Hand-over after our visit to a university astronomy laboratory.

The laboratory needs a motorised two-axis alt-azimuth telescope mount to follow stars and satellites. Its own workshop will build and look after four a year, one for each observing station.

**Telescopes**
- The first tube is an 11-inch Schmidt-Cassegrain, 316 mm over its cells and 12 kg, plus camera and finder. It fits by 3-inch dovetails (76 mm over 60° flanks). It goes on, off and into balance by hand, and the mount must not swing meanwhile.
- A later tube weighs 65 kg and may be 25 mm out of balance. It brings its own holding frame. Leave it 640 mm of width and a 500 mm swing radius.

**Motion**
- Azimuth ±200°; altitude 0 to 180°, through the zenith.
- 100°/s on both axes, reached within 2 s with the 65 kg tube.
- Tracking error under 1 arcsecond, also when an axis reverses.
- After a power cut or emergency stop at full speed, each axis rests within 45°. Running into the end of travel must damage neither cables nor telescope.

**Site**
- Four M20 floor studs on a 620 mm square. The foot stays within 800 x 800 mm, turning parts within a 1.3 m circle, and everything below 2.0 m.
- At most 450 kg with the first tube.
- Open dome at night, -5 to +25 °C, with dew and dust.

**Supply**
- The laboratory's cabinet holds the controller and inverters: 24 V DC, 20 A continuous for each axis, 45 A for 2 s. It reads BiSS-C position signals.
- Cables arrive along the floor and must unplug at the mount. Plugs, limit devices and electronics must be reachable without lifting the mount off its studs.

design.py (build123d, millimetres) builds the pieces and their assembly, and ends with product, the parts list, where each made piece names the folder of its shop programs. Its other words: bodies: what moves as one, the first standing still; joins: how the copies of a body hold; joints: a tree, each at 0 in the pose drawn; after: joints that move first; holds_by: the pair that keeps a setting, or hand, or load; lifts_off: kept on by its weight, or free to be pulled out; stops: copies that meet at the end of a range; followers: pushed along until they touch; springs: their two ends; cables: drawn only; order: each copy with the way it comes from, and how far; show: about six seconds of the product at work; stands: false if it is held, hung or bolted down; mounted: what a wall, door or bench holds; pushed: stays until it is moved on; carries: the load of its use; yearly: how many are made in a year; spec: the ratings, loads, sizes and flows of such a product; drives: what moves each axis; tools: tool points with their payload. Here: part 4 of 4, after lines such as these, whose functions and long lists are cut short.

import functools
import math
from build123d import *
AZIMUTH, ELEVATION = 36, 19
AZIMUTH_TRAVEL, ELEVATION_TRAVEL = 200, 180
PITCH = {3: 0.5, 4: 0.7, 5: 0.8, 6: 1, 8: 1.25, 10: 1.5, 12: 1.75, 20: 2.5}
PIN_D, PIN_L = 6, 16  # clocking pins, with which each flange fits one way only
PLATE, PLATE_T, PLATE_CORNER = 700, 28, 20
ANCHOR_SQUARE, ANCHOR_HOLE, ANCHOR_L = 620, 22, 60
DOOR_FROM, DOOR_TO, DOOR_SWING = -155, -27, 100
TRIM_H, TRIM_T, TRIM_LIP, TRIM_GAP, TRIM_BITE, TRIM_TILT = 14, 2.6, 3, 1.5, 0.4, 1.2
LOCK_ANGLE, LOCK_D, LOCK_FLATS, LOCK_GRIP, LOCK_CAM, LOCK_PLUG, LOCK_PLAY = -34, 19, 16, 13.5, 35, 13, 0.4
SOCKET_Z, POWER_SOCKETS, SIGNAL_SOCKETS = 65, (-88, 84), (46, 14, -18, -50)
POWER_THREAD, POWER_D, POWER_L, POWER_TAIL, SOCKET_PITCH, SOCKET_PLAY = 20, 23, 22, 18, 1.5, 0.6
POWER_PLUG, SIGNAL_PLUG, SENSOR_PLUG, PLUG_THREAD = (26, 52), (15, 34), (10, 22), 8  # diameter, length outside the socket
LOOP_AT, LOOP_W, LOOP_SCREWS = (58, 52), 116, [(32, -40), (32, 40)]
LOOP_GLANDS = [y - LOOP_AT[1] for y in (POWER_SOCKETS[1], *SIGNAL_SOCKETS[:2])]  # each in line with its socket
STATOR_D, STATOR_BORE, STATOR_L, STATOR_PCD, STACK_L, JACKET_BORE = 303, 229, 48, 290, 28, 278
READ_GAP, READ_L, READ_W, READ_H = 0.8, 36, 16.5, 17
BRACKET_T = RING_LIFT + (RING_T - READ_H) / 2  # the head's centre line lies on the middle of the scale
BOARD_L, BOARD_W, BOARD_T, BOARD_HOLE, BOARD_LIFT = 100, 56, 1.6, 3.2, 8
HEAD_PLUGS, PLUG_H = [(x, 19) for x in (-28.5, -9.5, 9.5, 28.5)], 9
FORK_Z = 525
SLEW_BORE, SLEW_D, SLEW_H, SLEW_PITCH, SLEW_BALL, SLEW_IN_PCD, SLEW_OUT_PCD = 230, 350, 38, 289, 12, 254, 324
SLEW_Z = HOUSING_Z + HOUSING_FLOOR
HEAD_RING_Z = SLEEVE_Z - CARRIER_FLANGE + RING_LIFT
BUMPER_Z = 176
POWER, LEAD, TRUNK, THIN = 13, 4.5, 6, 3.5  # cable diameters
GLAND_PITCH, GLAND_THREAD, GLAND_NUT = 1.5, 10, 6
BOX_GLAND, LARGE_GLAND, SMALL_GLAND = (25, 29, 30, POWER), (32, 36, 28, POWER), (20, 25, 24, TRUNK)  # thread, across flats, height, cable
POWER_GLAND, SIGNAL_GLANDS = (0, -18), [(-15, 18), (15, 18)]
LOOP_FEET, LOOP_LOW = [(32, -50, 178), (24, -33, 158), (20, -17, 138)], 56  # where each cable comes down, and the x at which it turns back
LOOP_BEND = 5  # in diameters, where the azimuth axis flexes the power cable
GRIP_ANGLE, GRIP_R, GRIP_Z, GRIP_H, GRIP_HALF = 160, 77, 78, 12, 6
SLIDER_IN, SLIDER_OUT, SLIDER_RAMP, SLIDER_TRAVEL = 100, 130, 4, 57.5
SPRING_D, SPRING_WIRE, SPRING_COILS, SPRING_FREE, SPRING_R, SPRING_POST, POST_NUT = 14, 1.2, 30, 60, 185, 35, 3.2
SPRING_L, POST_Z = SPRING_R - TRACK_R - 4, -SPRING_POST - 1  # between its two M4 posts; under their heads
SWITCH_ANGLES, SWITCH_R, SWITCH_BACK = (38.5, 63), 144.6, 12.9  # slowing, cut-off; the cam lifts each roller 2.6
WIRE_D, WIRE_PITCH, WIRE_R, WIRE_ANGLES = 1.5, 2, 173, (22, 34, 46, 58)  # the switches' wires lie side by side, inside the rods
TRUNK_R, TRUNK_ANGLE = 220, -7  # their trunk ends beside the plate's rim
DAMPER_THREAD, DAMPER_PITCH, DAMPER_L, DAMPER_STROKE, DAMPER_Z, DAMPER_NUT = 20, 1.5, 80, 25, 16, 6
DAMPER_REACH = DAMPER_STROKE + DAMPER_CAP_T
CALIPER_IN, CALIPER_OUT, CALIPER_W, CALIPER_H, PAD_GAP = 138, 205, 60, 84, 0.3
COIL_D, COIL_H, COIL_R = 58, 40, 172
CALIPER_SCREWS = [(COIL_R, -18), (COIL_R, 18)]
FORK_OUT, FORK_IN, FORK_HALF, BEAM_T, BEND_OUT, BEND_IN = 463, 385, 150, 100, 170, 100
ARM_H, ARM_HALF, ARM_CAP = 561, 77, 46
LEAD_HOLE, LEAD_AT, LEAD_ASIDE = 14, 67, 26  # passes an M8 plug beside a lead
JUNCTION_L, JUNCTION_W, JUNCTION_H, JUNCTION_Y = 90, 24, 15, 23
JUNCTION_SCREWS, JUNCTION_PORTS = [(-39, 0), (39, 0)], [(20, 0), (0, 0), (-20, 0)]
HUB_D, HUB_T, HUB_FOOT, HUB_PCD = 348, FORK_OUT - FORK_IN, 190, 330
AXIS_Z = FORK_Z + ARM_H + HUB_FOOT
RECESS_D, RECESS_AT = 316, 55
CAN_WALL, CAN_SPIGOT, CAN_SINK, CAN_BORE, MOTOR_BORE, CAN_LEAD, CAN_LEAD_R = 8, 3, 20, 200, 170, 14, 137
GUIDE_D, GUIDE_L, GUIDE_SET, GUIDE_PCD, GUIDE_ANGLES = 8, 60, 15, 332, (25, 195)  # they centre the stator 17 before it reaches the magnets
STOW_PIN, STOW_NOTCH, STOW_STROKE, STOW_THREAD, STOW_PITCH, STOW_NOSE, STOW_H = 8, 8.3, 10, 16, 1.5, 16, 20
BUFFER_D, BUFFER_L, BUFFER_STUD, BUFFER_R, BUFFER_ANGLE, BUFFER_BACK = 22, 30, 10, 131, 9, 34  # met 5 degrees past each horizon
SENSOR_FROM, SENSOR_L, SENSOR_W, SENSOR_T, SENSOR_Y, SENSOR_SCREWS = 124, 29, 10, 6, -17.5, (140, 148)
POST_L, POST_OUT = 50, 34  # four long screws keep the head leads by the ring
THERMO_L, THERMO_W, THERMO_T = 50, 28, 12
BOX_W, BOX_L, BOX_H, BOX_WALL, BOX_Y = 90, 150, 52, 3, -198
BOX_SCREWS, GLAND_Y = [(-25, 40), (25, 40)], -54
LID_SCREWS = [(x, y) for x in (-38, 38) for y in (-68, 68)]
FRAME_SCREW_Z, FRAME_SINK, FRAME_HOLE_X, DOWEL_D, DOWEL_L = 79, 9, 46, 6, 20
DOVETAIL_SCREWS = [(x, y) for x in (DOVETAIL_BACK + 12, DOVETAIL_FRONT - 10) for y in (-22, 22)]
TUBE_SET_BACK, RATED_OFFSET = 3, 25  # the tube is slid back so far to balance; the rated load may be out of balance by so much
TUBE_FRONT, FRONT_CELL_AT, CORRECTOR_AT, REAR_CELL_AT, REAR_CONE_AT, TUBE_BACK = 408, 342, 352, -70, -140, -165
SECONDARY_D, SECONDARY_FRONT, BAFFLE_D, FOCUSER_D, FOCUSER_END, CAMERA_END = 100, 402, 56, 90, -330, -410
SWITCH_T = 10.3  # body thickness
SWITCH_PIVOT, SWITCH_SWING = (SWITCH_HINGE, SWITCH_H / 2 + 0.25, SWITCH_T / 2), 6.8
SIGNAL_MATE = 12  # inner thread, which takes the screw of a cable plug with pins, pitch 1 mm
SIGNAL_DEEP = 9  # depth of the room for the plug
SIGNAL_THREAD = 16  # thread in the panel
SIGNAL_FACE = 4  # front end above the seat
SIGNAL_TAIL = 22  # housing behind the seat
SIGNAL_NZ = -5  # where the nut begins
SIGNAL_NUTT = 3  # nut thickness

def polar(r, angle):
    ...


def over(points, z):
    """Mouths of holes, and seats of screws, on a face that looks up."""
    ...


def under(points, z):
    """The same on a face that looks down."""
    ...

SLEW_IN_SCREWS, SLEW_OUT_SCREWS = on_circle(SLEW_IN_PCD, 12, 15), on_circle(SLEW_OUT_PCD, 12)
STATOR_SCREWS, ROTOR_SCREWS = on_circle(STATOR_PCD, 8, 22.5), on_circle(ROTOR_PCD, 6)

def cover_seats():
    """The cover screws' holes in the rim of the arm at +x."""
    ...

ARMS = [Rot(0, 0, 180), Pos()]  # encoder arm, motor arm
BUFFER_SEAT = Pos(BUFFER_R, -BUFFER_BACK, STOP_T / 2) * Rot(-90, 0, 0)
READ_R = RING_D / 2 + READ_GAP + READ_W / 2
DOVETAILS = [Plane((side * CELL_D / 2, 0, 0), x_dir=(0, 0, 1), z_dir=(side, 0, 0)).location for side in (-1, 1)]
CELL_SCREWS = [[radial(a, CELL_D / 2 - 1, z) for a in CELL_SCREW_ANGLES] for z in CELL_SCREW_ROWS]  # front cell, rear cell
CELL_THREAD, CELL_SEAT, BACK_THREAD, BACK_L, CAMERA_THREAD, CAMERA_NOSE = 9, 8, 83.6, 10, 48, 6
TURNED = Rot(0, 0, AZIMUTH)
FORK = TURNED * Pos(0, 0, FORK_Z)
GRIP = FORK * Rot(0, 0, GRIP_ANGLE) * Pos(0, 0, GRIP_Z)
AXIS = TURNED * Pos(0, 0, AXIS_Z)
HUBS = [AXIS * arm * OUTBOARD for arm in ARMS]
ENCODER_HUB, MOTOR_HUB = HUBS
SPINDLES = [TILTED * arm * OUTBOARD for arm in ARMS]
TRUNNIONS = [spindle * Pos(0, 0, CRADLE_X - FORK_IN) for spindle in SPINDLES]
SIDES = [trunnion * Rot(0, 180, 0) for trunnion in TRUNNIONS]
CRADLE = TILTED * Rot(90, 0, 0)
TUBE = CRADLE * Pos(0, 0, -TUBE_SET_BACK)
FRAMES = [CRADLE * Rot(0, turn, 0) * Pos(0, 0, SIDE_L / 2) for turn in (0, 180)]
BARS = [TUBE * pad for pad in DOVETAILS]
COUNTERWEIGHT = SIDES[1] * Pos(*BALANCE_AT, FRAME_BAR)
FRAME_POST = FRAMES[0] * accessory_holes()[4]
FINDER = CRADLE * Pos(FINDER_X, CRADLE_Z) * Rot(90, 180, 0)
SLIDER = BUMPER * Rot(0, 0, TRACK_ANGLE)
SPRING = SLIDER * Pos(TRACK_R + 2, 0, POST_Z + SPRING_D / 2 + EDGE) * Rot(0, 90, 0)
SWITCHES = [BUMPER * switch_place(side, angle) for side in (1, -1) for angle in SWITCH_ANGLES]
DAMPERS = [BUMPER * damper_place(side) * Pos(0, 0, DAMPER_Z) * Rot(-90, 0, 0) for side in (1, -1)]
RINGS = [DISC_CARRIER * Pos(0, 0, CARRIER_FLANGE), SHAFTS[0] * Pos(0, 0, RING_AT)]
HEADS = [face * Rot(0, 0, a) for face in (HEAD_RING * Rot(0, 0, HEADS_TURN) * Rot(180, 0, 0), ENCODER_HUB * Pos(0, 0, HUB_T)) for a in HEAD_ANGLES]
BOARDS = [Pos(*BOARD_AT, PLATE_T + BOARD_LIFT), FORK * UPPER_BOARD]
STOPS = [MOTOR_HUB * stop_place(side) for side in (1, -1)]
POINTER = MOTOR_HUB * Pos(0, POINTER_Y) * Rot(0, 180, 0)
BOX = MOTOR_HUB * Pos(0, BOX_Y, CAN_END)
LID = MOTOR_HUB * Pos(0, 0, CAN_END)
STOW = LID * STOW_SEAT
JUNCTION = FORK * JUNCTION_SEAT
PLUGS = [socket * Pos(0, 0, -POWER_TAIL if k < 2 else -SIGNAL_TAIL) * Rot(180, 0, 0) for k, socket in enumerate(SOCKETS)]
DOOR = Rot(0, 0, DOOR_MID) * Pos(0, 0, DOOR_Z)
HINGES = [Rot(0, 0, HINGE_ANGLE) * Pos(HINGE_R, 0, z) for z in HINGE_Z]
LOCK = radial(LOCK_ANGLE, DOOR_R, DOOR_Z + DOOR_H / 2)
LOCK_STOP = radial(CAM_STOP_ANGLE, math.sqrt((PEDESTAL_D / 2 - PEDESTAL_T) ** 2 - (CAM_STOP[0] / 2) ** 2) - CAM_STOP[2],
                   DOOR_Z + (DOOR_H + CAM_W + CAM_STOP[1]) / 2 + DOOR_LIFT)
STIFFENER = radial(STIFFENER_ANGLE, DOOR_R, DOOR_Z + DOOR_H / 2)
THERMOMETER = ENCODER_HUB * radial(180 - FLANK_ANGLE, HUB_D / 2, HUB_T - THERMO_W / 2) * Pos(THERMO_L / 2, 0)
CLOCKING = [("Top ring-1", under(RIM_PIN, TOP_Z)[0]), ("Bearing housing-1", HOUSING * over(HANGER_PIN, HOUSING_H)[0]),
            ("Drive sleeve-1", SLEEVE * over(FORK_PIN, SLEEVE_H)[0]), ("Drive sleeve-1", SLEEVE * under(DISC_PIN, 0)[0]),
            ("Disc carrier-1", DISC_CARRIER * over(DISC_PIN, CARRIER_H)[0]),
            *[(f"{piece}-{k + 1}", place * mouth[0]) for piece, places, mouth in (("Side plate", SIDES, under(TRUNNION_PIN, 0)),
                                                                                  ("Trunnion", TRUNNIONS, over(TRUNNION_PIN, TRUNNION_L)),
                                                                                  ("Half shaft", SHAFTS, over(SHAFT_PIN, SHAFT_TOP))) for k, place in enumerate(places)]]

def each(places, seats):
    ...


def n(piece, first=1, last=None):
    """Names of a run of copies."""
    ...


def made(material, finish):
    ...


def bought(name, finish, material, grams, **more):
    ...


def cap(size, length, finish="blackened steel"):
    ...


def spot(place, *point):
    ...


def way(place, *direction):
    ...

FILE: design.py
def threads(mouths, size, depth, pitch=None, male=False):
    return [{"male": male, "d": size, "pitch": pitch or PITCH[size], "from": spot(m, 0, 0, 0), "to": spot(m, 0, 0, -depth)} for m in mouths]


def gland(name, sizes, grams):
    return bought(name, "black plastic", "PA6", grams, threads=threads([Pos()], sizes[0], GLAND_THREAD, GLAND_PITCH, True))


def gland_nut(sizes, grams):
    return bought(f"lock nut M{sizes[0]} x 1.5, brass", "nickel", "brass", grams, threads=threads([Pos(0, 0, GLAND_NUT)], sizes[0], GLAND_NUT, GLAND_PITCH))


def step(copies, place=Pos(), direction=(0, 0, 1), travel=60):
    return {"put": copies, "from": way(place, *direction), "travel": travel}


def group(name, first, *steps):
    return {"group": name, "steps": [{"put": first}, *steps]}


def cable(d, finish, *stretches, bend=8, loop_bend=None):
    """Through the corners of (body, place, points) stretches, each rounded to bend diameters (loop_bend under the fork), or to what room there is."""
    corners = [(body, (place * Pos(*p)).position) for body, place, points in stretches for p in points]
    legs = [b - a for (_, a), (_, b) in zip(corners, corners[1:])]
    radii = [d * (loop_bend if loop_bend and corner.Z < FORK_Z else bend) for _, corner in corners[1:]]
    wants = [0, *(r * math.tan(math.radians(a.get_angle(b)) / 2) for r, a, b in zip(radii, legs, legs[1:])), 0]
    shares = [min(1, leg.length / max(a + b, 1)) for leg, a, b in zip(legs, wants, wants[1:])]
    reaches = [want * min(shares[max(k - 1, 0):k + 1]) for k, want in enumerate(wants)]
    through = []
    for k, leg in enumerate(legs):
        along = leg.normalized()
        ends = [(corners[k][0], corners[k][1] + along * reaches[k]), (corners[k + 1][0], corners[k + 1][1] - along * reaches[k + 1])]
        through += [[body, list(point), list(along)] for body, point in ends[:2 if leg.length - reaches[k] - reaches[k + 1] > 0.5 else 1]]
    return {"d": d, "finish": finish, "through": through}


STEEL, ALLOY = "mild steel S235", "aluminium 6061-T6"
ORANGE, BLACK, ANODISED, BRIGHT = "#f2690d paint", "#18181a paint", "#1b1b1e anodised aluminium", "aluminium"
MOTOR = "frameless torque motor 303 x 48, bore 190, 50 N m, 110 N m peak, 24 V, 20 A, with thermistor"
SLEW = "four-point contact wire-race ball bearing 230 x 350 x 38, aluminium rings, static 90 kN"
BEARING = "angular contact thin section ball bearing 71844, 220 x 270 x 24, static 105 kN"
TELESCOPE = "11-inch Schmidt-Cassegrain telescope tube assembly"
FINDER_SET = "9 x 50 finder telescope with bracket"
LOCK_SET, HINGE_SET = "cam lock 19 x 13, cam 35, 2 keys", "weld-on lift-off hinge 12 x 112"
SWITCH, DAMPER = "lever microswitch V3, roller lever 25 mm, 5 A 250 V", "hydropneumatic shock absorber M20 x 1.5, stroke 25, 50 J a stroke"
POWER_SET, SIGNAL_SET = "M23 power panel feed-through, 8 pins, 630 V, 30 A, 50 A peak", "circular connector M12 A, 12 pins, panel feed-through, 30 V, 1.5 A"
ENCLOSURE = "die-cast terminal box 150 x 90 x 55 with six terminals, 10 mm2, 57 A"
PLUNGER = "indexing plunger M16 x 1.5 with rest position, hardened pin 8, stroke 10"
X, Y, Z, NX, BACK = (1, 0, 0), (0, 1, 0), (0, 0, 1), (-1, 0, 0), (0, 0, -1)

MADE = {
    "Base plate": made(STEEL, BLACK), "Pedestal shell": made(STEEL, ORANGE), "Foot flange": made(STEEL, ORANGE), "Head flange": made(STEEL, ORANGE),
    "Top ring": made(ALLOY, ANODISED), "Trim weight": made(STEEL, BLACK), "Connector bracket": made(STEEL, "zinc steel"),
    "Loop bracket": made(STEEL, "zinc steel"), "Door": made("steel DC01", ORANGE), "Door stiffener": made(STEEL, ORANGE), "Cam stop": made(STEEL, ORANGE),
    "Scale ring": made(ALLOY, BRIGHT), "Bearing housing": made(ALLOY, BRIGHT), "Drive sleeve": made(ALLOY, ANODISED), "Disc carrier": made(ALLOY, BRIGHT),
    "Brake disc": made("stainless steel 420", "stainless steel"), "Bumper lug": made("stainless steel 303", "stainless steel"),
    "Upper rod": made(ALLOY, BRIGHT), "Lower rod": made(ALLOY, BRIGHT), "Head ring": made(ALLOY, BRIGHT), "Head bracket": made(ALLOY, ANODISED),
    "Bumper plate": made(ALLOY, BRIGHT), "Bumper slider": made("acetal (POM)", "white plastic"), "Slider keeper": made("stainless steel 304", "stainless steel"),
    "Return spring": made("spring steel", "steel"), "Gland plate": made(ALLOY, BRIGHT), "Damper block": made(ALLOY, BRIGHT), "Encoder board": made("FR4", "green"),
    "Fork": made("aluminium A356", ORANGE), "Arm cover": made("galvanised steel DX51D", "zinc steel"),
    "Encoder hub": made(ALLOY, BRIGHT), "Motor hub": made(ALLOY, BRIGHT), "Motor housing": made(ALLOY, BRIGHT), "Clamp ring": made(ALLOY, ANODISED),
    "Retaining ring": made(ALLOY, ANODISED), "Motor lid": made(ALLOY, BRIGHT),
    "Half shaft": made("structural steel S355", BLACK), "Encoder carrier": made(ALLOY, ANODISED), "Rotor carrier": made(ALLOY, ANODISED),
    "Limit lug": made(STEEL, "zinc steel"), "Buffer block": made(ALLOY, BRIGHT), "Index block": made(ALLOY, ANODISED),
    "Trunnion": made(ALLOY, ANODISED), "Side plate": made(ALLOY, ANODISED), "Clamp jaw": made(ALLOY, ANODISED), "Cradle frame": made(ALLOY, ANODISED),
    "Dovetail bar": made(ALLOY, "#e8820c anodised aluminium"), "Counterweight": made(STEEL, BLACK),
}

BOUGHT = {
    "Anchor stud": {"bought": f"ROD M20x{ANCHOR_L}", "finish": "zinc steel"}, "Anchor nut": {"bought": "ISO4032 M20", "finish": "zinc steel"},
    "Anchor washer": bought("large washer ISO7093 M20, 60 x 4", "zinc steel", "mild steel", 77),
    "Hanger washer": bought("large washer ISO7093 M12, 37 x 3", "blackened steel", "mild steel", 22),
    "Fork washer": bought("large washer ISO7093 M12, 37 x 3", "zinc steel", "mild steel", 22),
    "Fork bolt": {"bought": "ISO4017 M12x130", "finish": "zinc steel"}, "Ring washer": {"bought": "ISO7089 M5"}, "Dowel": {"bought": f"ISO2338 {DOWEL_D}x{DOWEL_L}"},
    "Catch pin": {"bought": f"ISO2338 {DOWEL_D}x{DOWEL_L}"}, "Clocking pin": {"bought": f"ISO2338 {PIN_D}x{PIN_L}"}, "Guide pin": {"bought": f"ISO2338 {GUIDE_D}x{GUIDE_L}"},
    "Head nut": {"bought": "ISO4032 M3", "finish": "stainless steel"}, "Switch nut": {"bought": "ISO4032 M3"}, "Switch washer": {"bought": "ISO7089 M3"},
    "Bracket screw": {"bought": "ISO7380 M5x12", "finish": "stainless steel"}, "Cell screw": {"bought": "ISO7380 M4x6", "finish": "blackened steel"},
    "Door screw": {"bought": "ISO7380 M4x6", "finish": ORANGE}, "Dovetail screw": {"bought": "ISO7380 M5x14", "finish": "stainless steel"},
    "Foot screw": cap(12, 35), "Panel screw": cap(6, 16), "Rim screw": cap(6, 35), "Hanger screw": cap(12, 60), "Scale screw": cap(4, 25),
    "Outer ring screw": cap(8, 35), "Inner ring screw": cap(8, 70), "Stator screw": cap(5, 20), "Rotor screw": cap(5, 35), "Housing rod screw": cap(8, 50),
    "Rod screw": cap(8, 25), "Bumper screw": cap(8, 25), "Head screw": cap(3, 22, "stainless steel"), "Ring screw": cap(5, 20),
    "Disc screw": cap(6, 80), "Lug screw": cap(8, 25), "Keeper screw": cap(4, 16), "Block screw": cap(8, 30), "Switch screw": cap(3, 25), "Spacer screw": cap(3, 16),
    "Board screw": cap(3, 8), "Fork screw": cap(12, 80), "Cover screw": cap(5, 12), "Hub screw": cap(8, 70),
    "Clamp screw": cap(6, 25), "Encoder carrier screw": cap(5, 65), "Lead post": cap(6, POST_L), "Junction screw": cap(3, 20),
    "Rotor carrier screw": cap(5, 35), "Limit lug screw": cap(6, 16), "Buffer screw": cap(6, 30), "Motor lid screw": cap(5, 16),
    "Sensor screw": cap(3, 10), "Housing screw": cap(6, 55), "Index screw": cap(6, 30),
    "Box screw": cap(4, 12), "Lid screw": cap(4, 12), "Shaft screw": cap(8, 30), "Trunnion screw": cap(8, 20),
    "Jaw screw": cap(6, 35), "Frame screw": cap(8, 50), "Finder screw": cap(4, 12), "Counterweight screw": cap(8, 50), "Catch screw": cap(6, 8, "stainless steel"),
    "Frame post": bought("hexagon accessory post 19 x 45, M8 stud", "stainless steel", "stainless steel 303", 68, threads=threads([Pos()], 8, 12, male=True)),
    "Spring post": cap(4, SPRING_POST), "Post nut": {"bought": "ISO4032 M4", "finish": "zinc steel"}, "Gland plate screw": cap(3, 14),
    "Board spacer": bought("round spacer M3 x 8, bore 3.2, outside 6, nylon", "white plastic", "PA6", 0.2),
    "Power socket": bought(POWER_SET, "nickel", "brass", 64, threads=threads([Pos()], POWER_THREAD, POWER_TAIL, SOCKET_PITCH, True)
                           + threads(under([(0, 0)], -POWER_TAIL), POWER_THREAD - 4, PLUG_THREAD, 1)),
    "Power plug": bought("M23 power cable plug, 8 pins, keyed, for 6 mm2, 30 A, 50 A peak", "nickel", "zinc and plastic", 85,
                         threads=threads([Pos()], POWER_THREAD - 4, PLUG_THREAD, 1, True)),
    "Signal plug": bought("M12 A cable plug, 12 pins, moulded on", "black plastic", "TPU", 12, threads=threads([Pos()], SIGNAL_MATE, PLUG_THREAD, 1, True)),
    "Sensor plug": bought("M8 cable plug, 3 pins, moulded on", "black plastic", "TPU", 4, threads=threads([Pos()], 8, PLUG_THREAD, 1, True)),
    "Junction box": bought("passive sensor distributor, three M8 sockets, 24 V, with moulded torsion cable", "black plastic", "brass sockets potted in PA6", 45,
                           threads=threads(over(JUNCTION_PORTS, JUNCTION_H), 8, PLUG_THREAD + 1, 1)),
    "Power socket nut": bought(POWER_SET, "nickel", "brass", 4, threads=threads([Pos(0, 0, 3)], POWER_THREAD, 3, SOCKET_PITCH)),
    "Signal socket": bought(SIGNAL_SET, "nickel", "brass, nickel plated", 18, threads=threads([Pos()], SIGNAL_THREAD, SIGNAL_TAIL, SOCKET_PITCH, True)
                            + threads([Pos(0, 0, SIGNAL_FACE), *under([(0, 0)], -SIGNAL_TAIL)], SIGNAL_MATE, SIGNAL_DEEP, 1)),
    "Signal insert": bought(SIGNAL_SET, "black plastic", "pa66", 2), "Signal contacts": bought(SIGNAL_SET, "gold", "brass, gold plated", 1.58),
    "Signal socket nut": bought(SIGNAL_SET, "nickel", "brass, nickel plated", 2.8,
                                threads=threads([Pos(0, 0, SIGNAL_NZ + SIGNAL_NUTT)], SIGNAL_THREAD, SIGNAL_NUTT, SOCKET_PITCH)),
    "Hinge pin half": bought(HINGE_SET, ORANGE, STEEL, 60), "Hinge cap half": bought(HINGE_SET, ORANGE, STEEL, 50),
    "Curved edging": bought("clip-on edge trim 7 x 14 for 2 mm sheet, 565 long", "black rubber", "rubber EPDM", 50),
    "Straight edging": bought("clip-on edge trim 7 x 14 for 2 mm sheet, 301 long", "black rubber", "rubber EPDM", 27),
    "Lock barrel": bought(LOCK_SET, "chrome", "zinc", 16, threads=threads([Pos()], LOCK_D, LOCK_GRIP - 0.2, 1, True)),
    "Lock nut": bought(LOCK_SET, "zinc steel", "zinc steel", 3, threads=threads([Pos(0, 0, 3)], LOCK_D, 3, 1)),
    "Lock plug": bought(LOCK_SET, "zinc steel", "zinc", 22), "Keys": bought(LOCK_SET, "nickel", "brass", 16),
    "Stator": bought(MOTOR, "steel", "laminated silicon steel", 5600, threads=threads(over(STATOR_SCREWS, 0), 5, 15)),
    "End winding": bought(MOTOR, "copper", "copper, potted", 700), "Rotor": bought(MOTOR, "nickel", "steel ring with neodymium magnets", 3700),
    "Azimuth bearing outer ring": bought(SLEW, BRIGHT, "aluminium with steel race wires", 2900, threads=threads(over(SLEW_OUT_SCREWS, SLEW_H), 8, SLEW_H)),
    "Azimuth bearing inner ring": bought(SLEW, BRIGHT, "aluminium with steel race wires", 2300, threads=threads(over(SLEW_IN_SCREWS, SLEW_H), 8, SLEW_H)),
    "Azimuth bearing balls": bought(SLEW, "steel", "steel balls in a cage", 300),
    "Altitude bearing outer ring": bought(BEARING, "ground steel", "bearing steel", 1150),
    "Altitude bearing inner ring": bought(BEARING, "ground steel", "bearing steel", 1030),
    "Altitude bearing balls": bought(BEARING, "brass", "steel balls in a brass cage", 320),
    "Encoder ring": bought("absolute optical encoder ring 300 x 215 x 10, pitch 30 um", "stainless steel", "stainless steel 303", 2650),
    "Read head": bought("absolute optical encoder read head, 32 bit, BiSS-C, 5 V 0.25 A, with lead and plug", BRIGHT, "aluminium", 18),
    "Brake caliper": bought("floating spring-applied disc brake caliper, 150 N m on a 330 disc, released by 24 V 1 A", "#b02018 paint",
                            "steel", 2200, threads=threads(under(CALIPER_SCREWS, 0), 8, 20)),
    "Damper body": bought(DAMPER, "blackened steel", "steel", 130, threads=threads([Pos(0, 0, DAMPER_REACH + DAMPER_L)], DAMPER_THREAD, DAMPER_L, DAMPER_PITCH, True)),
    "Damper rod": bought(DAMPER, "chrome", "steel", 15),
    "Damper nut": bought("lock nut M20 x 1.5, 24 across flats, 6 thick", "blackened steel", "steel", 9,
                         threads=threads([Pos(0, 0, DAMPER_NUT)], DAMPER_THREAD, DAMPER_NUT, DAMPER_PITCH)),
    "Limit switch": bought(SWITCH, "black plastic", "pbt", 6.1), "Switch lever": bought(SWITCH, "stainless steel", "stainless steel 304", 0.84),
    "Limit sensor": bought("flat inductive limit sensor 29 x 10 x 6, range 4 mm, 24 V, normally closed, with lead", "#e0c020 plastic", "PBT", 6),
    "Rubber buffer": bought("elastomer stop buffer 22 x 30, M6 stud, 16 J a stroke", "black rubber", "TPU", 18, threads=threads([Pos()], 6, BUFFER_STUD, male=True)),
    "Stow plunger": bought(PLUNGER, "stainless steel", "stainless steel 303", 40, threads=threads([Pos()], STOW_THREAD, STOW_NOSE, STOW_PITCH, True)),
    "Stow pin": bought(PLUNGER, "black plastic", "steel pin with a plastic knob", 30),
    "Terminal box": bought(ENCLOSURE, "dark grey paint", "aluminium A380", 330, threads=threads(over(LID_SCREWS, BOX_H), 4, 12)),
    "Box lid": bought(ENCLOSURE, "dark grey paint", "aluminium A380", 110), "Terminal block": bought(ENCLOSURE, "grey plastic", "PA6", 85),
    "Cable gland": gland("polyamide dome gland M25 x 1.5 for 9 to 17 mm", BOX_GLAND, 18), "Gland nut": gland_nut(BOX_GLAND, 11),
    "Power gland": gland("split polyamide gland M32 x 1.5 for a 13 mm cable with its plug on", LARGE_GLAND, 26), "Power gland nut": gland_nut(LARGE_GLAND, 16),
    "Signal gland": gland("split polyamide gland M20 x 1.5 for a 6 mm cable with its plug on", SMALL_GLAND, 12), "Signal gland nut": gland_nut(SMALL_GLAND, 9),
    "Cord grip": bought("self-adhesive cord grip for 4.5 mm cable, nylon", "black plastic", "PA6", 2),
    "Temperature sensor": bought("self-adhesive temperature sensor 50 x 28 x 12, with lead", "white plastic", "ABS", 15),
    "Telescope tube": bought(TELESCOPE, "#0e0e10 paint", "aluminium", 1600),
    "Front cell": bought(TELESCOPE, "#26262b paint", "aluminium", 1700, threads=threads(each(DOVETAILS, over(DOVETAIL_SCREWS[2:], 0)), 5, CELL_THREAD)
                         + threads(CELL_SCREWS[0], 4, 7)),
    "Rear cell": bought(TELESCOPE, "#26262b paint", "aluminium", 3500, threads=threads(each(DOVETAILS, over(DOVETAIL_SCREWS[:2], 0)), 5, CELL_THREAD)
                        + threads(CELL_SCREWS[1], 4, 7)
                        + threads([Pos(0, 0, TUBE_BACK)], BACK_THREAD, BACK_L, 25.4 / 16, True)),  # rear thread 3.29 inch x 16
    "Corrector": bought(TELESCOPE, "clear", "glass", 720), "Corrector gasket": bought(TELESCOPE, "black rubber", "rubber EPDM", 30),
    "Secondary gasket": bought(TELESCOPE, "black rubber", "rubber EPDM", 9),
    "Secondary holder": bought(TELESCOPE, "#1c1c1f paint", "aluminium", 550),
    "Primary mirror": bought(TELESCOPE, "chrome", "glass", 3900),  # aluminised
    "Focuser": bought("helical focuser, 3.29 inch x 16 to M48 x 0.75", ANODISED, "aluminium", 1100,
                      threads=threads([Pos(0, 0, TUBE_BACK)], BACK_THREAD, BACK_L + 2, 25.4 / 16) + threads(under([(0, 0)], FOCUSER_END), CAMERA_THREAD, 10, 0.75)),
    "Camera": bought("astronomical camera, M48 x 0.75 nose, wireless, with its own battery", ANODISED, "aluminium",
                     600, threads=threads(under([(0, 0)], FOCUSER_END), CAMERA_THREAD, CAMERA_NOSE, 0.75, True)),
    "Finder": bought(FINDER_SET, "#101012 paint", "aluminium", 380), "Finder lens": bought(FINDER_SET, "clear", "glass", 30),
    "Finder bracket": bought(FINDER_SET, "#1c1c1f paint", "aluminium", 300), "Finder knob": bought(FINDER_SET, "chrome", "brass", 8),
}


def pin_step(k):
    return step(n("Clocking pin", k), CLOCKING[k - 1][1], travel=20)


def hub_steps(k, ring):
    """Bearings, their ring and the half-shaft go into hub k (0 or 1) from its inner face."""
    rings = lambda j: n("Altitude bearing outer ring", j) + n("Altitude bearing balls", j) + n("Altitude bearing inner ring", j)
    return [group(f"shaft {k + 1}", n("Half shaft", k + 1), pin_step(10 + k)),
            *[step(copies, HUBS[k], BACK, 90) for copies in (rings(2 * k + 2), rings(2 * k + 1), n(ring), n("Clamp screw", 8 * k + 1, 8 * k + 8), [f"@shaft {k + 1}"])]]


def ring_steps(k):
    return [step(copies, RINGS[k]) for copies in (n("Encoder ring", k + 1), n("Ring washer", 4 * k + 1, 4 * k + 4), n("Ring screw", 4 * k + 1, 4 * k + 4))]


def head_steps(k):
    """Each head is screwed to its bracket on the bench, and comes toward the ring from outside."""
    steps = []
    for j in range(4 * k + 1, 4 * k + 5):
        place = HEADS[j - 1]
        steps += [group(f"head {j}", n("Head bracket", j), step(n("Read head", j), place), step(n("Head nut", 2 * j - 1, 2 * j), place, BACK),
                        step(n("Head screw", 2 * j - 1, 2 * j), place)), step([f"@head {j}"], place, X)]
    return steps + [step(n("Bracket screw", 8 * k + 1, 8 * k + 8), HEADS[4 * k])]


def cover_steps(k):
    arm = FORK * ARMS[k]
    return [step(n("Arm cover", k + 1), arm, (1, 0, -1))] + [step(n("Cover screw", 14 * k + j + 1, 14 * k + j + 2), arm * cover_seats()[j], travel=20)
                                                             for j in range(0, 14, 2)]


def holder_steps(k, *more):
    return [group(f"holder {k + 1}", n("Side plate", k + 1), pin_step(6 + k), step(n("Catch pin", k + 1), SIDES[k], travel=20),
                  step(n("Dowel", 1 + k), FRAMES[0], travel=20), step(n("Dowel", 4 - k), FRAMES[1], travel=20),
                  step(n("Trunnion", k + 1), TRUNNIONS[k]), step(n("Trunnion screw", 8 * k + 1, 8 * k + 8), TRUNNIONS[k], travel=25), pin_step(8 + k), *more),
            step([f"@holder {k + 1}"], SPINDLES[k], BACK, 30), step(n("Shaft screw", 8 * k + 1, 8 * k + 8), SPINDLES[k], travel=200)]


DOOR_COPIES = (n("Door") + n("Door stiffener") + n("Door screw", 1, 3) + n("Hinge cap half", 1, 2)
               + n("Curved edging", 1, 2) + n("Straight edging") + n("Lock barrel") + n("Lock nut"))
LOCK_COPIES = n("Lock plug") + n("Keys")


def through_the_door(copies, ahead):
    """The door is lifted off its pins meanwhile."""
    return {"put": copies, "path": [[ahead, 0, 0], [0, 0, 20], [0, -450, 0]], "aside": {copy: [0, -600, 0] for copy in DOOR_COPIES + LOCK_COPIES}}


ORDER = [
    {"put": n("Base plate")}, step(n("Anchor stud", 1, 4)), step(n("Anchor washer", 1, 4)), step(n("Anchor nut", 1, 4)),
    step(n("Connector bracket") + n("Loop bracket")), step(n("Panel screw", 1, 4)), step(n("Power socket", 1, 2), direction=NX, travel=30),
    *[step(n("Signal socket", k) + n("Signal insert", k) + n("Signal contacts", k), direction=NX, travel=30) for k in (1, 2, 3, 4)],
    step(n("Power socket nut", 1, 2) + n("Signal socket nut", 1, 4), direction=X, travel=50),
    step(n("Board spacer", 1, 4)), step(n("Encoder board")), step(n("Spacer screw", 1, 4)),
    group("pedestal", n("Pedestal shell"), step(n("Foot flange"), direction=BACK), step(n("Head flange")), step(n("Hinge pin half", 1, 2), HINGES[0], X),
          step(n("Cam stop"), LOCK_STOP, BACK)),
    step(["@pedestal"], travel=150), step(n("Foot screw", 1, 8)),
    group("door", n("Door"), step(n("Hinge cap half", 1, 2), HINGES[0], X), step(n("Door stiffener"), STIFFENER, BACK), step(n("Door screw", 1, 3), STIFFENER),
          step(n("Curved edging", 1)), step(n("Curved edging", 2), direction=BACK), step(n("Straight edging"), Rot(0, 0, DOOR_TO - TRIM_TILT), Y)),
    {"put": ["@door"], "path": [[0, 0, 25], way(DOOR, 200, 0, 0)]},
    step(n("Lock barrel"), LOCK), *[{"put": n(piece), "path": [way(LOCK, 0, 0, -80), [0, 0, 260]]} for piece in ("Lock nut", "Lock plug")], step(n("Keys"), LOCK),
    group("azimuth unit", n("Bearing housing"),
          step(n("Stator") + n("End winding", 1, 2), direction=BACK), step(n("Stator screw", 1, 8)),
          step(n("Azimuth bearing outer ring") + n("Azimuth bearing balls") + n("Azimuth bearing inner ring")), step(n("Outer ring screw", 1, 12), direction=BACK),
          step(n("Upper rod", 1, 4) + n("Lower rod", 1, 4), direction=BACK), step(n("Housing rod screw", 1, 8), travel=90), pin_step(2),
          group("top ring", n("Top ring"), pin_step(1)), step(["@top ring"]), step(n("Hanger washer", 1, 3)), step(n("Hanger screw", 1, 3), travel=70), step(n("Scale ring")), step(n("Scale screw", 1, 3)),
          group("sleeve", n("Drive sleeve"), pin_step(3), pin_step(4),
                step(n("Rotor"), direction=BACK, travel=90), step(n("Rotor screw", 1, 6), direction=BACK, travel=100)),
          step(["@sleeve"], travel=200), step(n("Inner ring screw", 1, 12), travel=130),
          step(n("Gland plate")), step(n("Gland plate screw", 1, 4)),
          step(n("Head ring"), direction=BACK, travel=150), step(n("Rod screw", 1, 4), direction=BACK),
          group("encoder ring", n("Disc carrier"), pin_step(5), *ring_steps(0)), step(["@encoder ring"], direction=BACK, travel=150), *head_steps(0),
          group("brake disc", n("Brake disc"), step(n("Bumper lug"), direction=BACK), step(n("Lug screw"))), step(["@brake disc"], direction=BACK, travel=80),
          step(n("Disc screw", 1, 8), direction=BACK, travel=130),
          group("bumper", n("Bumper plate"), step(n("Bumper slider")), step(n("Slider keeper"), direction=BACK), step(n("Keeper screw", 1, 2), direction=BACK),
                *[item for k in (1, 2) for item in (group(f"post {k}", n("Spring post", k), step(n("Post nut", k), travel=20)), step([f"@post {k}"], direction=BACK))],
                step(n("Return spring"), SLIDER, Y, 30), step(n("Damper block", 1, 2)), step(n("Block screw", 1, 4)),
                *[step(copies, DAMPERS[k - 1], travel=70) for k in (1, 2) for copies in (n("Damper body", k) + n("Damper rod", k), n("Damper nut", k))],
                *[step(n("Limit switch", k) + n("Switch lever", k)) for k in (1, 2, 3, 4)], step(n("Switch screw", 1, 8)),
                step(n("Switch washer", 1, 8), direction=BACK), step(n("Switch nut", 1, 8), direction=BACK)),
          step(["@bumper"], direction=BACK), step(n("Bumper screw", 1, 4), direction=BACK),
          step(n("Brake caliper"), SLIDER, X, 90), step(n("Bumper screw", 5, 6), direction=BACK)),
    step(["@azimuth unit"], travel=320), step(n("Rim screw", 1, 12)),
    group("fork", n("Fork"), step(n("Cord grip"), GRIP, NX, 30),
          group("encoder hub", n("Encoder hub"), *hub_steps(0, "Clamp ring"), step(n("Encoder carrier"), ENCODER_HUB), step(n("Encoder carrier screw", 1, 6), ENCODER_HUB, travel=80),
                *ring_steps(1), *head_steps(1), step(n("Lead post", 1, 4), ENCODER_HUB), step(n("Temperature sensor"), THERMOMETER)),
          step(["@encoder hub"]),
          group("motor hub", n("Motor hub"), step(n("Guide pin", 1, 2), MOTOR_HUB), *hub_steps(1, "Retaining ring"),
                *[step(copies, MOTOR_HUB) for copies in (n("Limit sensor", 1, 2), n("Sensor screw", 1, 4))],
                *[item for k in (1, 2) for item in (group(f"buffer {k}", n("Buffer block", k), step(n("Rubber buffer", k), STOPS[k - 1] * BUFFER_SEAT)),
                                                    step([f"@buffer {k}"], MOTOR_HUB))],
                *[step(copies, MOTOR_HUB) for copies in (n("Buffer screw", 1, 4), n("Rotor carrier"), n("Rotor carrier screw", 1, 6), n("Limit lug"),
                                                         n("Limit lug screw"), n("Rotor", 2), n("Rotor screw", 7, 12))],
                group("stator", n("Motor housing"), step(n("Stator", 2) + n("End winding", 3, 4), MOTOR_HUB, BACK), step(n("Stator screw", 9, 16), MOTOR_HUB)),
                step(["@stator"], MOTOR_HUB), step(n("Housing screw", 1, 4), MOTOR_HUB, travel=80),
                step(n("Index block"), POINTER), step(n("Index screw", 1, 2), POINTER),
                step(n("Terminal box") + n("Terminal block"), BOX), step(n("Box screw", 1, 2), BOX), step(n("Cable gland"), BOX, BACK, 15), step(n("Gland nut"), BOX),
                step(n("Box lid"), BOX), step(n("Lid screw", 1, 4), BOX)),
          step(["@motor hub"]), step(n("Hub screw", 1, 8), direction=BACK, travel=75),
          step(n("Encoder board", 2), BOARDS[1], travel=80), step(n("Board screw", 1, 4), BOARDS[1], travel=80),
          *[step(copies, JUNCTION, travel=80) for copies in (n("Junction box"), n("Junction screw", 1, 2), n("Sensor plug", 1, 3))], *cover_steps(0), *cover_steps(1)),
    step(["@fork"]), step(n("Fork washer", 1, 2)), step(n("Fork bolt", 1, 2) + n("Fork screw"), travel=140),
    # The three cables of the twist loop go down with their plugs on; the split glands close round them, and they are plugged in through the door
    step(n("Power gland") + n("Signal gland", 1, 2), travel=100), through_the_door(n("Power gland", 2) + n("Signal gland", 3, 4), 20),
    through_the_door(n("Power gland nut") + n("Signal gland nut", 1, 2), -20), through_the_door(n("Power plug", 1, 2) + n("Signal plug", 1, 4), 15),
    *holder_steps(0), *holder_steps(1, step(n("Counterweight"), COUNTERWEIGHT), step(n("Counterweight screw", 1, 2), COUNTERWEIGHT)),
    step(n("Motor lid"), LID), step(n("Motor lid screw", 1, 4), LID), step(n("Stow plunger") + n("Stow pin"), LID),
    *[step(copies, FRAMES[k], travel=70) for k in (0, 1) for copies in (n("Cradle frame", k + 1), n("Frame screw", 6 * k + 1, 6 * k + 2))],
    group("telescope", n("Telescope tube") + n("Front cell") + n("Corrector") + n("Corrector gasket")
          + n("Secondary gasket") + n("Secondary holder") + n("Rear cell") + n("Primary mirror"),
          *[step(n("Cell screw", k + 1) + n("Cell screw", k + 9), TUBE * seat, travel=20) for k, seat in enumerate(CELL_SCREWS[0])],
          *[step(copies, BARS[k]) for k in (0, 1) for copies in (n("Dovetail bar", k + 1), n("Dovetail screw", 4 * k + 1, 4 * k + 4), n("Catch screw", k + 1))]),
    step(["@telescope"], TUBE, travel=600), step(n("Clamp jaw", 1, 2), TUBE, Y, 120), step(n("Jaw screw", 1, 8), TUBE, Y, 120),
    *[step(n("Frame screw", 2 * k + 3, 2 * k + 4), FRAMES[k], travel=70) for k in (0, 1)], step(n("Frame post"), FRAME_POST),
    step(n("Focuser"), TUBE, BACK), step(n("Camera"), TUBE, BACK),
    step(n("Finder bracket") + n("Finder") + n("Finder lens") + n("Finder knob", 1, 4), FINDER, travel=80), step(n("Finder screw", 1, 2), FINDER, travel=20),
    step(n("Trim weight")),
]


def arc(r, z, *angles):
    return [(*polar(r, angle), z) for angle in angles]


def to_socket(k, ahead, aside=0, above=0):
    """Into the tail of the plug on socket k, from a corner so far ahead of it."""
    tail = (POWER_PLUG if k < 2 else SIGNAL_PLUG)[1]
    return "base", PLUGS[k], [(aside, above, tail + ahead), (aside, above, tail)]


def to_junction(k, *points):
    tail = JUNCTION_H + SENSOR_PLUG[1]
    return "fork", JUNCTION, [*points, (*JUNCTION_PORTS[k], tail + 14), (*JUNCTION_PORTS[k], tail)]


def to_plug(body, board, k, high):
    return body, board, [(*HEAD_PLUGS[k], high), (*HEAD_PLUGS[k], PLUG_H)]


def twist_loop(gland, top, k):
    """From its gland a cable hangs through the drive sleeve, and runs in a slack bight to gland k of the loop bracket and on to its plug."""
    x, y, turn = LOOP_FEET[k]
    return (("fork", FORK, [(*gland, top), (*gland, -30)]),
            ("base", Pos(), [(x, y, LOOP_LOW), (turn, y, LOOP_LOW), (turn, LOOP_AT[1] + LOOP_GLANDS[k], PLATE_T + SOCKET_Z)]),
            ("base", PLUGS[k + 1], [(0, 0, (SIGNAL_PLUG if k else POWER_PLUG)[1])]))


def switch_wire(k, tab):
    """From the common (0) or the normally closed (1) tab of switch k, in a lane of its own and past the caliper, into the trunk."""
    side, lane, z = (1, -1)[k // 2], 2 * (k % 2) + tab, SWITCH_T / 2
    aside = lane * WIRE_PITCH
    start = [(22, 4.5), (30, 4.5)] if tab else [(-9, -16)]
    start.append((start[-1][0], SWITCH_R - WIRE_R - aside + WIRE_PITCH / 2))
    along = arc(WIRE_R + aside, z, *[side * angle for angle in WIRE_ANGLES[lane::-1]])
    past = arc(CALIPER_OUT + aside, z, 9, 0) if side > 0 else []
    return (("base", SWITCHES[k], [(x, y, z) for x, y in start]),
            ("base", SLIDER, [*along, *past, *arc(TRUNK_R, z, TRUNK_ANGLE), *arc(TRUNK_R, -z, TRUNK_ANGLE)]))


def down_the_arm(side, y):
    return [(side * x, y, z) for x, z in ((443, 108), (355, 20), (215, 20), (160, 50))]


def from_head(k, side):
    return [(READ_R, side * y, BRACKET_T + READ_H / 2) for y in (READ_L / 2, READ_L / 2 + k)]


def through_window(x, depth):
    return [(x, WINDOW_Y, HUB_T + 22), (x, WINDOW_Y, depth)]


ORANGE_SHEATH, BLACK_SHEATH, GREY_SHEATH = "#f07818 plastic", "black rubber", "#b4b2ac plastic"
LEAD_Z, LEAD_OVER = HEAD_RING_Z - BRACKET_T - READ_H / 2, HUB_T + BRACKET_T + READ_H / 2
WINDOW_Y = -HUB_FOOT - ARM_CAP - 7
DROP_R, GRIP_AT = 222, polar(GRIP_R, GRIP_ANGLE)
ROUND_THE_RING = [150 - 20 * k for k in range(11)]

# Supply rails; the controller, its two inverters, braking resistors and stop button stand in a cabinet of their own:
#   24 V drive rail: cabinet supply, 20 A an axis, through a 32 A slow fuse each and the stop contactor to the inverters,
#     whose I2t limit allows the 45 A peak for 2 s and then falls back to 20 A
#   24 V control rail: cabinet supply, 3 A, fused: brake coil 1 A, two encoder boards 0.3 A each, limit sensors
#   5 V head rail: the 2 A converter on each encoder board, 1 A for four read heads
# Azimuth motor: inverter 1, power socket 1, 4 x 6 mm2 (45 A) with two thin cores for the thermistor
# Brake coil: the controller's brake output, two pins of power socket 1, 2 x 0.75 mm2
# Altitude motor: inverter 2, power socket 2, twist loop, motor arm, terminal box, 4 x 6 mm2 (45 A) with two thin cores for the thermistor
# Altitude read heads: one lead each to encoder board 2; its trunk takes the twist loop to signal socket 1 and the BiSS-C inputs
# Altitude limit sensors and temperature sensor: plugged into the junction box in the motor arm; its trunk takes the twist loop to signal socket 2
# Azimuth read heads: one lead each to encoder board 1; its trunk goes to signal socket 3 and the BiSS-C inputs
# Azimuth limit switches: two wires each, from the common and the normally closed tab, in one trunk to eight pins of signal socket 4;
#   the inner pair goes to two inputs, which slow the axis and tell the two cable wraps apart
# Stop loop, normally closed: stop button, the outer pair of azimuth switches, and a relay for each altitude limit sensor. It drops the contactor,
#   which cuts both drives, lets the brake close, and with its back contacts puts each motor on its braking resistors, so that neither axis coasts;
#   a key in the cabinet bridges the limits to back off
# The fourth core of each motor cable earths its stator, and with it the housings
# The twist loop has three torsion cables rated +/-360 degrees a metre, each with 0.65 m or more free between its two glands
# Cable ties and the switches' push-on sleeves are left out
CABLES = [
    cable(POWER, ORANGE_SHEATH, ("base", Rot(0, 0, -20), [(STATOR_D / 2, 0, 340), (230, 0, 340), (230, 0, PLATE_T + SOCKET_Z)]), to_socket(0, 90, above=-3), bend=4),
    cable(4, BLACK_SHEATH, ("base", SLIDER, [(COIL_R + COIL_D / 2, 0, COIL_H / 2), (228, 0, COIL_H / 2), (228, 0, -46), (112, 18, -52)]), to_socket(0, 35, above=7)),
    cable(POWER, BLACK_SHEATH, ("fork", BOX, [(0, GLAND_Y, GLAND_THREAD)]),
          ("fork", FORK, [(440, 0, ARM_H + HUB_FOOT + BOX_Y + GLAND_Y), *down_the_arm(1, -30)[:3], (135, -24, 34)]), *twist_loop(POWER_GLAND, 112, 0),
          bend=3.1, loop_bend=LOOP_BEND),
    cable(8, BLACK_SHEATH, ("fork", BOX, [(0, -15, 36), (0, GLAND_Y, 36), (0, GLAND_Y, GLAND_THREAD)]), bend=3.2),  # its cores, inside the box
    cable(10, ORANGE_SHEATH, ("fork", BOX, [(0, 21, 33), (0, -CAN_LEAD_R - BOX_Y, 33), (0, -CAN_LEAD_R - BOX_Y, -CAN_WALL)]), bend=3.2),
    *[cable(THIN, BLACK_SHEATH, ("fork", MOTOR_HUB, [(side * 150, SENSOR_Y - SENSOR_W / 2, RECESS_AT + 3),
                                                     *[(side * x, y, z) for x, y, z in arc(154.5, RECESS_AT + 4, -14, -22, -30, -38, -46, -53)], *inside,
                                                     (LEAD_ASIDE + 2.5 * side, -132, LEAD_AT), (LEAD_ASIDE + 2.5 * side, -260, LEAD_AT)]),
            to_junction(port, *past), bend=6)
      for side, inside, port, past in ((1, [(62, -120, LEAD_AT)], 1, [(22, -12, 53)]), (-1, [(-60, -130, LEAD_AT), (-15, -125, LEAD_AT)], 0, []))],
    cable(THIN, GREY_SHEATH, ("fork", THERMOMETER, [(THERMO_L / 2, 0, 6), (THERMO_L / 2 + 25, 0, 6)]),
          ("fork", ENCODER_HUB, [(-80, -200, HUB_T + 8), (-50, WINDOW_Y - 8, HUB_T + 14), (-16, WINDOW_Y - 8, HUB_T + 14), (-16, WINDOW_Y - 8, 68), (-40, -330, 66)]),
          ("fork", FORK, down_the_arm(-1, 40) + down_the_arm(1, 40)[::-1]), to_junction(2), bend=4),
    cable(TRUNK, GREY_SHEATH, ("fork", JUNCTION, [(-JUNCTION_L / 2, 0, JUNCTION_H / 2), (-JUNCTION_L, 0, JUNCTION_H / 2)]),
          ("fork", FORK, down_the_arm(1, 20)), *twist_loop(SIGNAL_GLANDS[1], 68, 2), bend=4),

    cable(LEAD, BLACK_SHEATH, ("fork", HEADS[4], from_head(35, 1)),
          ("fork", TURNED, [(-505, -109, 1352), (-505, -50, 1322), (-505, -2, 1257), (-505, 18, 1168), (-505, 19, 1080),
                            (-505, -4, 979), (-505, -30, 883), (-505, -7, 778), (-503, 38, 688),
                            (-490, 115, 610), (-425, 168, 598), (-330, 165, 632), (-240, 110, 630), (-150, 28, 629)]),
          ("fork", FORK, [*[(*GRIP_AT, z) for z in (BEAM_T + 14, GRIP_Z + GRIP_H, GRIP_Z, 50)], *down_the_arm(-1, 28)[::-1]]),
          to_plug("fork", BOARDS[1], 0, 40), bend=30),
    cable(LEAD, BLACK_SHEATH, ("fork", HEADS[5], from_head(12, 1)),
          ("fork", ENCODER_HUB, [*arc(159, LEAD_OVER - 3, 116, 129, 141), *arc(177, LEAD_OVER - 3, 164, 180, 196), *arc(159, HUB_T + 5, 219, 232),
                                 (-62, -190, HUB_T + 8), (-12, -205, HUB_T + 22), *through_window(-12, 46)]),
          to_plug("fork", BOARDS[1], 3, 28)),
    cable(LEAD, BLACK_SHEATH, ("fork", HEADS[6], from_head(12, 1)),
          ("fork", ENCODER_HUB, [*arc(159, LEAD_OVER, 206, 219, 232), (-58, -180, HUB_T + 15), (-5, -197, HUB_T + 22), *through_window(-5, 52)]),
          to_plug("fork", BOARDS[1], 2, 34)),
    cable(LEAD, BLACK_SHEATH, ("fork", HEADS[7], from_head(20, 1)), ("fork", ENCODER_HUB, [(38, -188, LEAD_OVER), (2, -212, HUB_T + 22), *through_window(2, 58)]),
          to_plug("fork", BOARDS[1], 1, 40)),
    cable(TRUNK, GREY_SHEATH, ("fork", BOARDS[1], [(BOARD_L / 2, 0, 5), (BOARD_L / 2 + 29, -12, 5), (BOARD_L / 2 + 29, -12, 92)]),
          ("fork", TURNED, [(-494, 53, 1028), (-482, 128, 1024), (-450, 152, 985), (-440, 160, 945), (-410, 220, 860),
                            (-380, 228, 815), (-335, 212, 775), (-270, 150, 690), (-170, 75, 640), (-90, 15, 648)]),
          ("fork", FORK, [(*SIGNAL_GLANDS[0], BEAM_T + 22)]), *twist_loop(SIGNAL_GLANDS[0], 45, 1), bend=20),
    *[cable(LEAD, BLACK_SHEATH, ("base", HEADS[k], from_head(16, 1)),  # tied to the rods
            ("base", Pos(), [*arc(r, LEAD_Z, *angles), *arc(DROP_R, LEAD_Z, drop), *arc(DROP_R, 118, drop)]), to_plug("base", BOARDS[0], plug, 70), bend=6)
      for k, r, angles, drop, plug in ((3, 181, [*ROUND_THE_RING, -62], -64, 3), (0, 176, [*ROUND_THE_RING[5:], -62, -72], -74, 2),
                                       (1, 171, [*ROUND_THE_RING[9:], -62, -72, -82], -84, 1), (2, 0, [], -109, 0))],
    cable(TRUNK, GREY_SHEATH, ("base", BOARDS[0], [(BOARD_L / 2, 0, 5), (BOARD_L / 2 + 30, 0, 5), (BOARD_L / 2 + 30, 55, 10), (-30, 55, 14)]), to_socket(4, 34), bend=4),
    cable(TRUNK, GREY_SHEATH, ("base", SLIDER, [*arc(TRUNK_R, -SWITCH_T / 2, TRUNK_ANGLE), *arc(TRUNK_R, -56, TRUNK_ANGLE)]),
          ("base", Pos(), [(-14, POWER_SOCKETS[0], 120)]), to_socket(5, 30), bend=4),
    *[cable(WIRE_D, GREY_SHEATH, *switch_wire(k, tab), bend=4) for k in range(len(SWITCHES)) for tab in (0, 1)],
]

product = {
    "name": "Direct-drive alt-azimuth telescope mount",
    "yearly": 4,
    "pieces": {**{name: {"folder": name.lower().replace(" ", "_"), **piece} for name, piece in MADE.items()}, **BOUGHT},
    "bodies": {
        "base": n("Base plate"),
        "fork": n("Drive sleeve") + n("Azimuth bearing inner ring") + n("Inner ring screw", 1, 12) + n("Clocking pin", 3, 5)
        + n("Rotor") + n("Rotor screw", 1, 6) + n("Disc carrier") + n("Encoder ring")
        + n("Ring washer", 1, 4) + n("Ring screw", 1, 4) + n("Brake disc") + n("Disc screw", 1, 8) + n("Bumper lug") + n("Lug screw")
        + n("Fork") + n("Fork washer", 1, 2) + n("Fork bolt", 1, 2) + n("Fork screw") + n("Arm cover", 1, 2)
        + n("Cover screw", 1, 28) + n("Encoder board", 2) + n("Board screw", 1, 4) + n("Junction box") + n("Junction screw", 1, 2) + n("Sensor plug", 1, 3)
        + n("Gland plate") + n("Gland plate screw", 1, 4) + n("Power gland") + n("Signal gland", 1, 2) + n("Cord grip")
        + n("Encoder hub") + n("Motor hub") + n("Hub screw", 1, 8) + n("Altitude bearing outer ring", 1, 4)
        + n("Altitude bearing balls", 1, 4) + n("Clamp ring") + n("Retaining ring") + n("Clamp screw", 1, 16) + n("Lead post", 1, 4)
        + n("Head bracket", 5, 8) + n("Bracket screw", 9, 16) + n("Read head", 5, 8) + n("Head screw", 9, 16) + n("Head nut", 9, 16) + n("Temperature sensor")
        + n("Buffer block", 1, 2) + n("Rubber buffer", 1, 2) + n("Buffer screw", 1, 4) + n("Limit sensor", 1, 2) + n("Sensor screw", 1, 4)
        + n("Motor housing") + n("Housing screw", 1, 4) + n("Stator", 2) + n("End winding", 3, 4) + n("Stator screw", 9, 16) + n("Index block") + n("Index screw", 1, 2)
        + n("Guide pin", 1, 2) + n("Motor lid") + n("Motor lid screw", 1, 4) + n("Stow plunger")
        + n("Terminal box") + n("Terminal block") + n("Cable gland") + n("Gland nut") + n("Box screw", 1, 2) + n("Box lid") + n("Lid screw", 1, 4),
        "cradle": n("Half shaft", 1, 2) + n("Altitude bearing inner ring", 1, 4) + n("Encoder carrier") + n("Clocking pin", 6, 11)
        + n("Encoder carrier screw", 1, 6) + n("Encoder ring", 2) + n("Ring washer", 5, 8)
        + n("Ring screw", 5, 8) + n("Rotor carrier") + n("Rotor carrier screw", 1, 6) + n("Limit lug") + n("Limit lug screw") + n("Rotor", 2) + n("Rotor screw", 7, 12)
        + n("Trunnion", 1, 2) + n("Shaft screw", 1, 16) + n("Trunnion screw", 1, 16) + n("Side plate", 1, 2)
        + n("Clamp jaw", 1, 2) + n("Jaw screw", 1, 8) + n("Dowel", 1, 4) + n("Catch pin", 1, 2) + n("Counterweight") + n("Counterweight screw", 1, 2)
        + n("Cradle frame", 1, 2) + n("Frame screw", 1, 8) + n("Frame post") + n("Dovetail bar", 1, 2) + n("Dovetail screw", 1, 8) + n("Catch screw", 1, 2)
        + n("Telescope tube") + n("Front cell") + n("Corrector") + n("Corrector gasket") + n("Secondary gasket")
        + n("Secondary holder") + n("Rear cell") + n("Cell screw", 1, 16) + n("Primary mirror") + n("Focuser") + n("Camera")
        + n("Finder bracket") + n("Finder") + n("Finder lens") + n("Finder knob", 1, 4) + n("Finder screw", 1, 2),
        "stow pin": n("Stow pin"), **{f"damper rod {k}": n("Damper rod", k) for k in (1, 2)},
        "slider": n("Bumper slider") + n("Slider keeper") + n("Keeper screw", 1, 2) + n("Spring post") + n("Post nut"),
        **{f"lever {k}": n("Switch lever", k) for k in (1, 2, 3, 4)},
        "door": DOOR_COPIES, "lock": LOCK_COPIES,
    },
    "joins": [  # the screws of bearings, motors, brake, bumper and cradle also get medium threadlocker
        ["Foot flange-1", "Pedestal shell-1", "weld"], ["Head flange-1", "Pedestal shell-1", "weld"], ["Cam stop-1", "Pedestal shell-1", "weld"],  # MAG fillet welds
        *[[f"Hinge pin half-{k}", "Pedestal shell-1", "weld"] for k in (1, 2)], *[[f"Hinge cap half-{k}", "Door-1", "weld"] for k in (1, 2)],  # TIG
        *[[trim, "Door-1", "clamp"] for trim in n("Curved edging", 1, 2) + n("Straight edging")],
        *[[f"Signal insert-{k}", f"Signal socket-{k}", "glue"] for k in (1, 2, 3, 4)],
        ["Trim weight-1", "Base plate-1", "rests"],
        ["Temperature sensor-1", "Encoder hub-1", "glue"], ["Cord grip-1", "Fork-1", "glue"],  # both self-adhesive
        *[[f"Dowel-{k}", f"Side plate-{side}", "press"] for k, side in ((1, 1), (2, 2), (3, 2), (4, 1))],
        *[[f"Catch pin-{k}", f"Side plate-{k}", "press"] for k in (1, 2)], *[[f"Guide pin-{k}", "Motor hub-1", "press"] for k in (1, 2)],
        *[[f"Clocking pin-{k + 1}", piece, "press"] for k, (piece, _) in enumerate(CLOCKING)],
    ],
    "joints": [
        {"name": "azimuth", "type": "hinge", "on": "base", "moves": "fork", "at": [0, 0, SLEW_Z], "axis": [0, 0, 1], "range": [-AZIMUTH_TRAVEL, AZIMUTH_TRAVEL]},
        {"name": "altitude", "type": "hinge", "on": "fork", "moves": "cradle", "at": [0, 0, AXIS_Z],
         "axis": way(AXIS, *NX), "range": [-ELEVATION, ELEVATION_TRAVEL - ELEVATION]},
        {"name": "bumper", "type": "hinge", "on": "base", "moves": "slider", "at": [0, 0, BUMPER_Z], "axis": [0, 0, 1], "range": [-SLIDER_TRAVEL, SLIDER_TRAVEL]},
        *[{"name": f"switch {k + 1}", "type": "hinge", "on": "base", "moves": f"lever {k + 1}", "at": spot(place, *SWITCH_PIVOT),
           "axis": way(place, *BACK), "range": [0, SWITCH_SWING]}
          for k, place in enumerate(SWITCHES)],
        *[{"name": f"damper {k + 1}", "type": "slide", "on": "base", "moves": f"damper rod {k + 1}", "at": spot(place, 0, 0, DAMPER_REACH),
           "axis": way(place, *Z), "range": [0, DAMPER_STROKE]} for k, place in enumerate(DAMPERS)],
        {"name": "stow", "type": "slide", "on": "fork", "moves": "stow pin", "at": spot(STOW, 0, 0, 0), "axis": way(STOW, *BACK), "range": [0, STOW_STROKE],
         "after": {"altitude": -ELEVATION}, "holds_by": ["Stow pin-1", "Stow plunger-1"]},
        {"name": "lock", "type": "hinge", "on": "door", "moves": "lock", "at": spot(LOCK, 0, 0, 0), "axis": way(LOCK, *BACK), "range": [0, 90]},
        {"name": "door", "type": "hinge", "on": "base", "moves": "door", "at": spot(HINGES[0], 0, 0, 0), "axis": [0, 0, -1],
         "range": [0, DOOR_SWING], "after": {"lock": 90}, "lifts_off": True, "holds_by": "hand"},
    ],
    # The damper takes the 44 J of the rated load at full speed with no help from the brake; the track ends just before it bottoms
    "stops": [{"joint": "bumper", "at": side * SLIDER_TRAVEL, "between": ["Bumper slider-1", "Bumper plate-1"]} for side in (1, -1)],
    # The lug pushes the slider either way, and the return spring makes it follow the lug back to the middle
    "followers": [{"joint": "bumper", "between": ["Bumper slider-1", "Bumper lug-1"], "pushed": True},
                  *[{"joint": f"switch {k}", "between": [f"Switch lever-{k}", "Bumper slider-1"], "toward": -1} for k in (1, 2, 3, 4)],
                  *[{"joint": f"damper {k}", "between": [f"Damper rod-{k}", "Bumper slider-1"], "toward": -1} for k in (1, 2)]],
    "springs": [{"copy": "Return spring-1", "from": ["slider", spot(SPRING, 0, 0, 0)], "to": ["base", spot(SPRING, 0, 0, SPRING_L)]}],
    "drives": [{"joint": "azimuth", "by": ["Stator-1", "Rotor-1"], "rated": 50, "peak": 110, "speed": 100, "brake": True},
               {"joint": "altitude", "by": ["Stator-2", "Rotor-2"], "rated": 50, "peak": 110, "speed": 100, "brake": False}],
    "tools": [{"on": "Side plate-1", "at": spot(CRADLE, 0, 0, RATED_OFFSET), "payload_kg": 65}],
    "carries": [{"on": n("Side plate", 1, 2), "newtons": 640}],
    "cables": CABLES,  # each is laid before the cover over it goes on
    "order": ORDER,
    "show": [{"move": {"azimuth": -70, "altitude": 35}, "seconds": 1.5},
             {"move": {"azimuth": 30, "altitude": 130}, "seconds": 2.5},
             {"move": {"azimuth": 0, "altitude": 0}, "seconds": 2}],
    "stands": False,
    "mounted": n("Base plate") + n("Anchor stud", 1, 4),
    "spec": {"grams": 350000, "volts": 24},
}
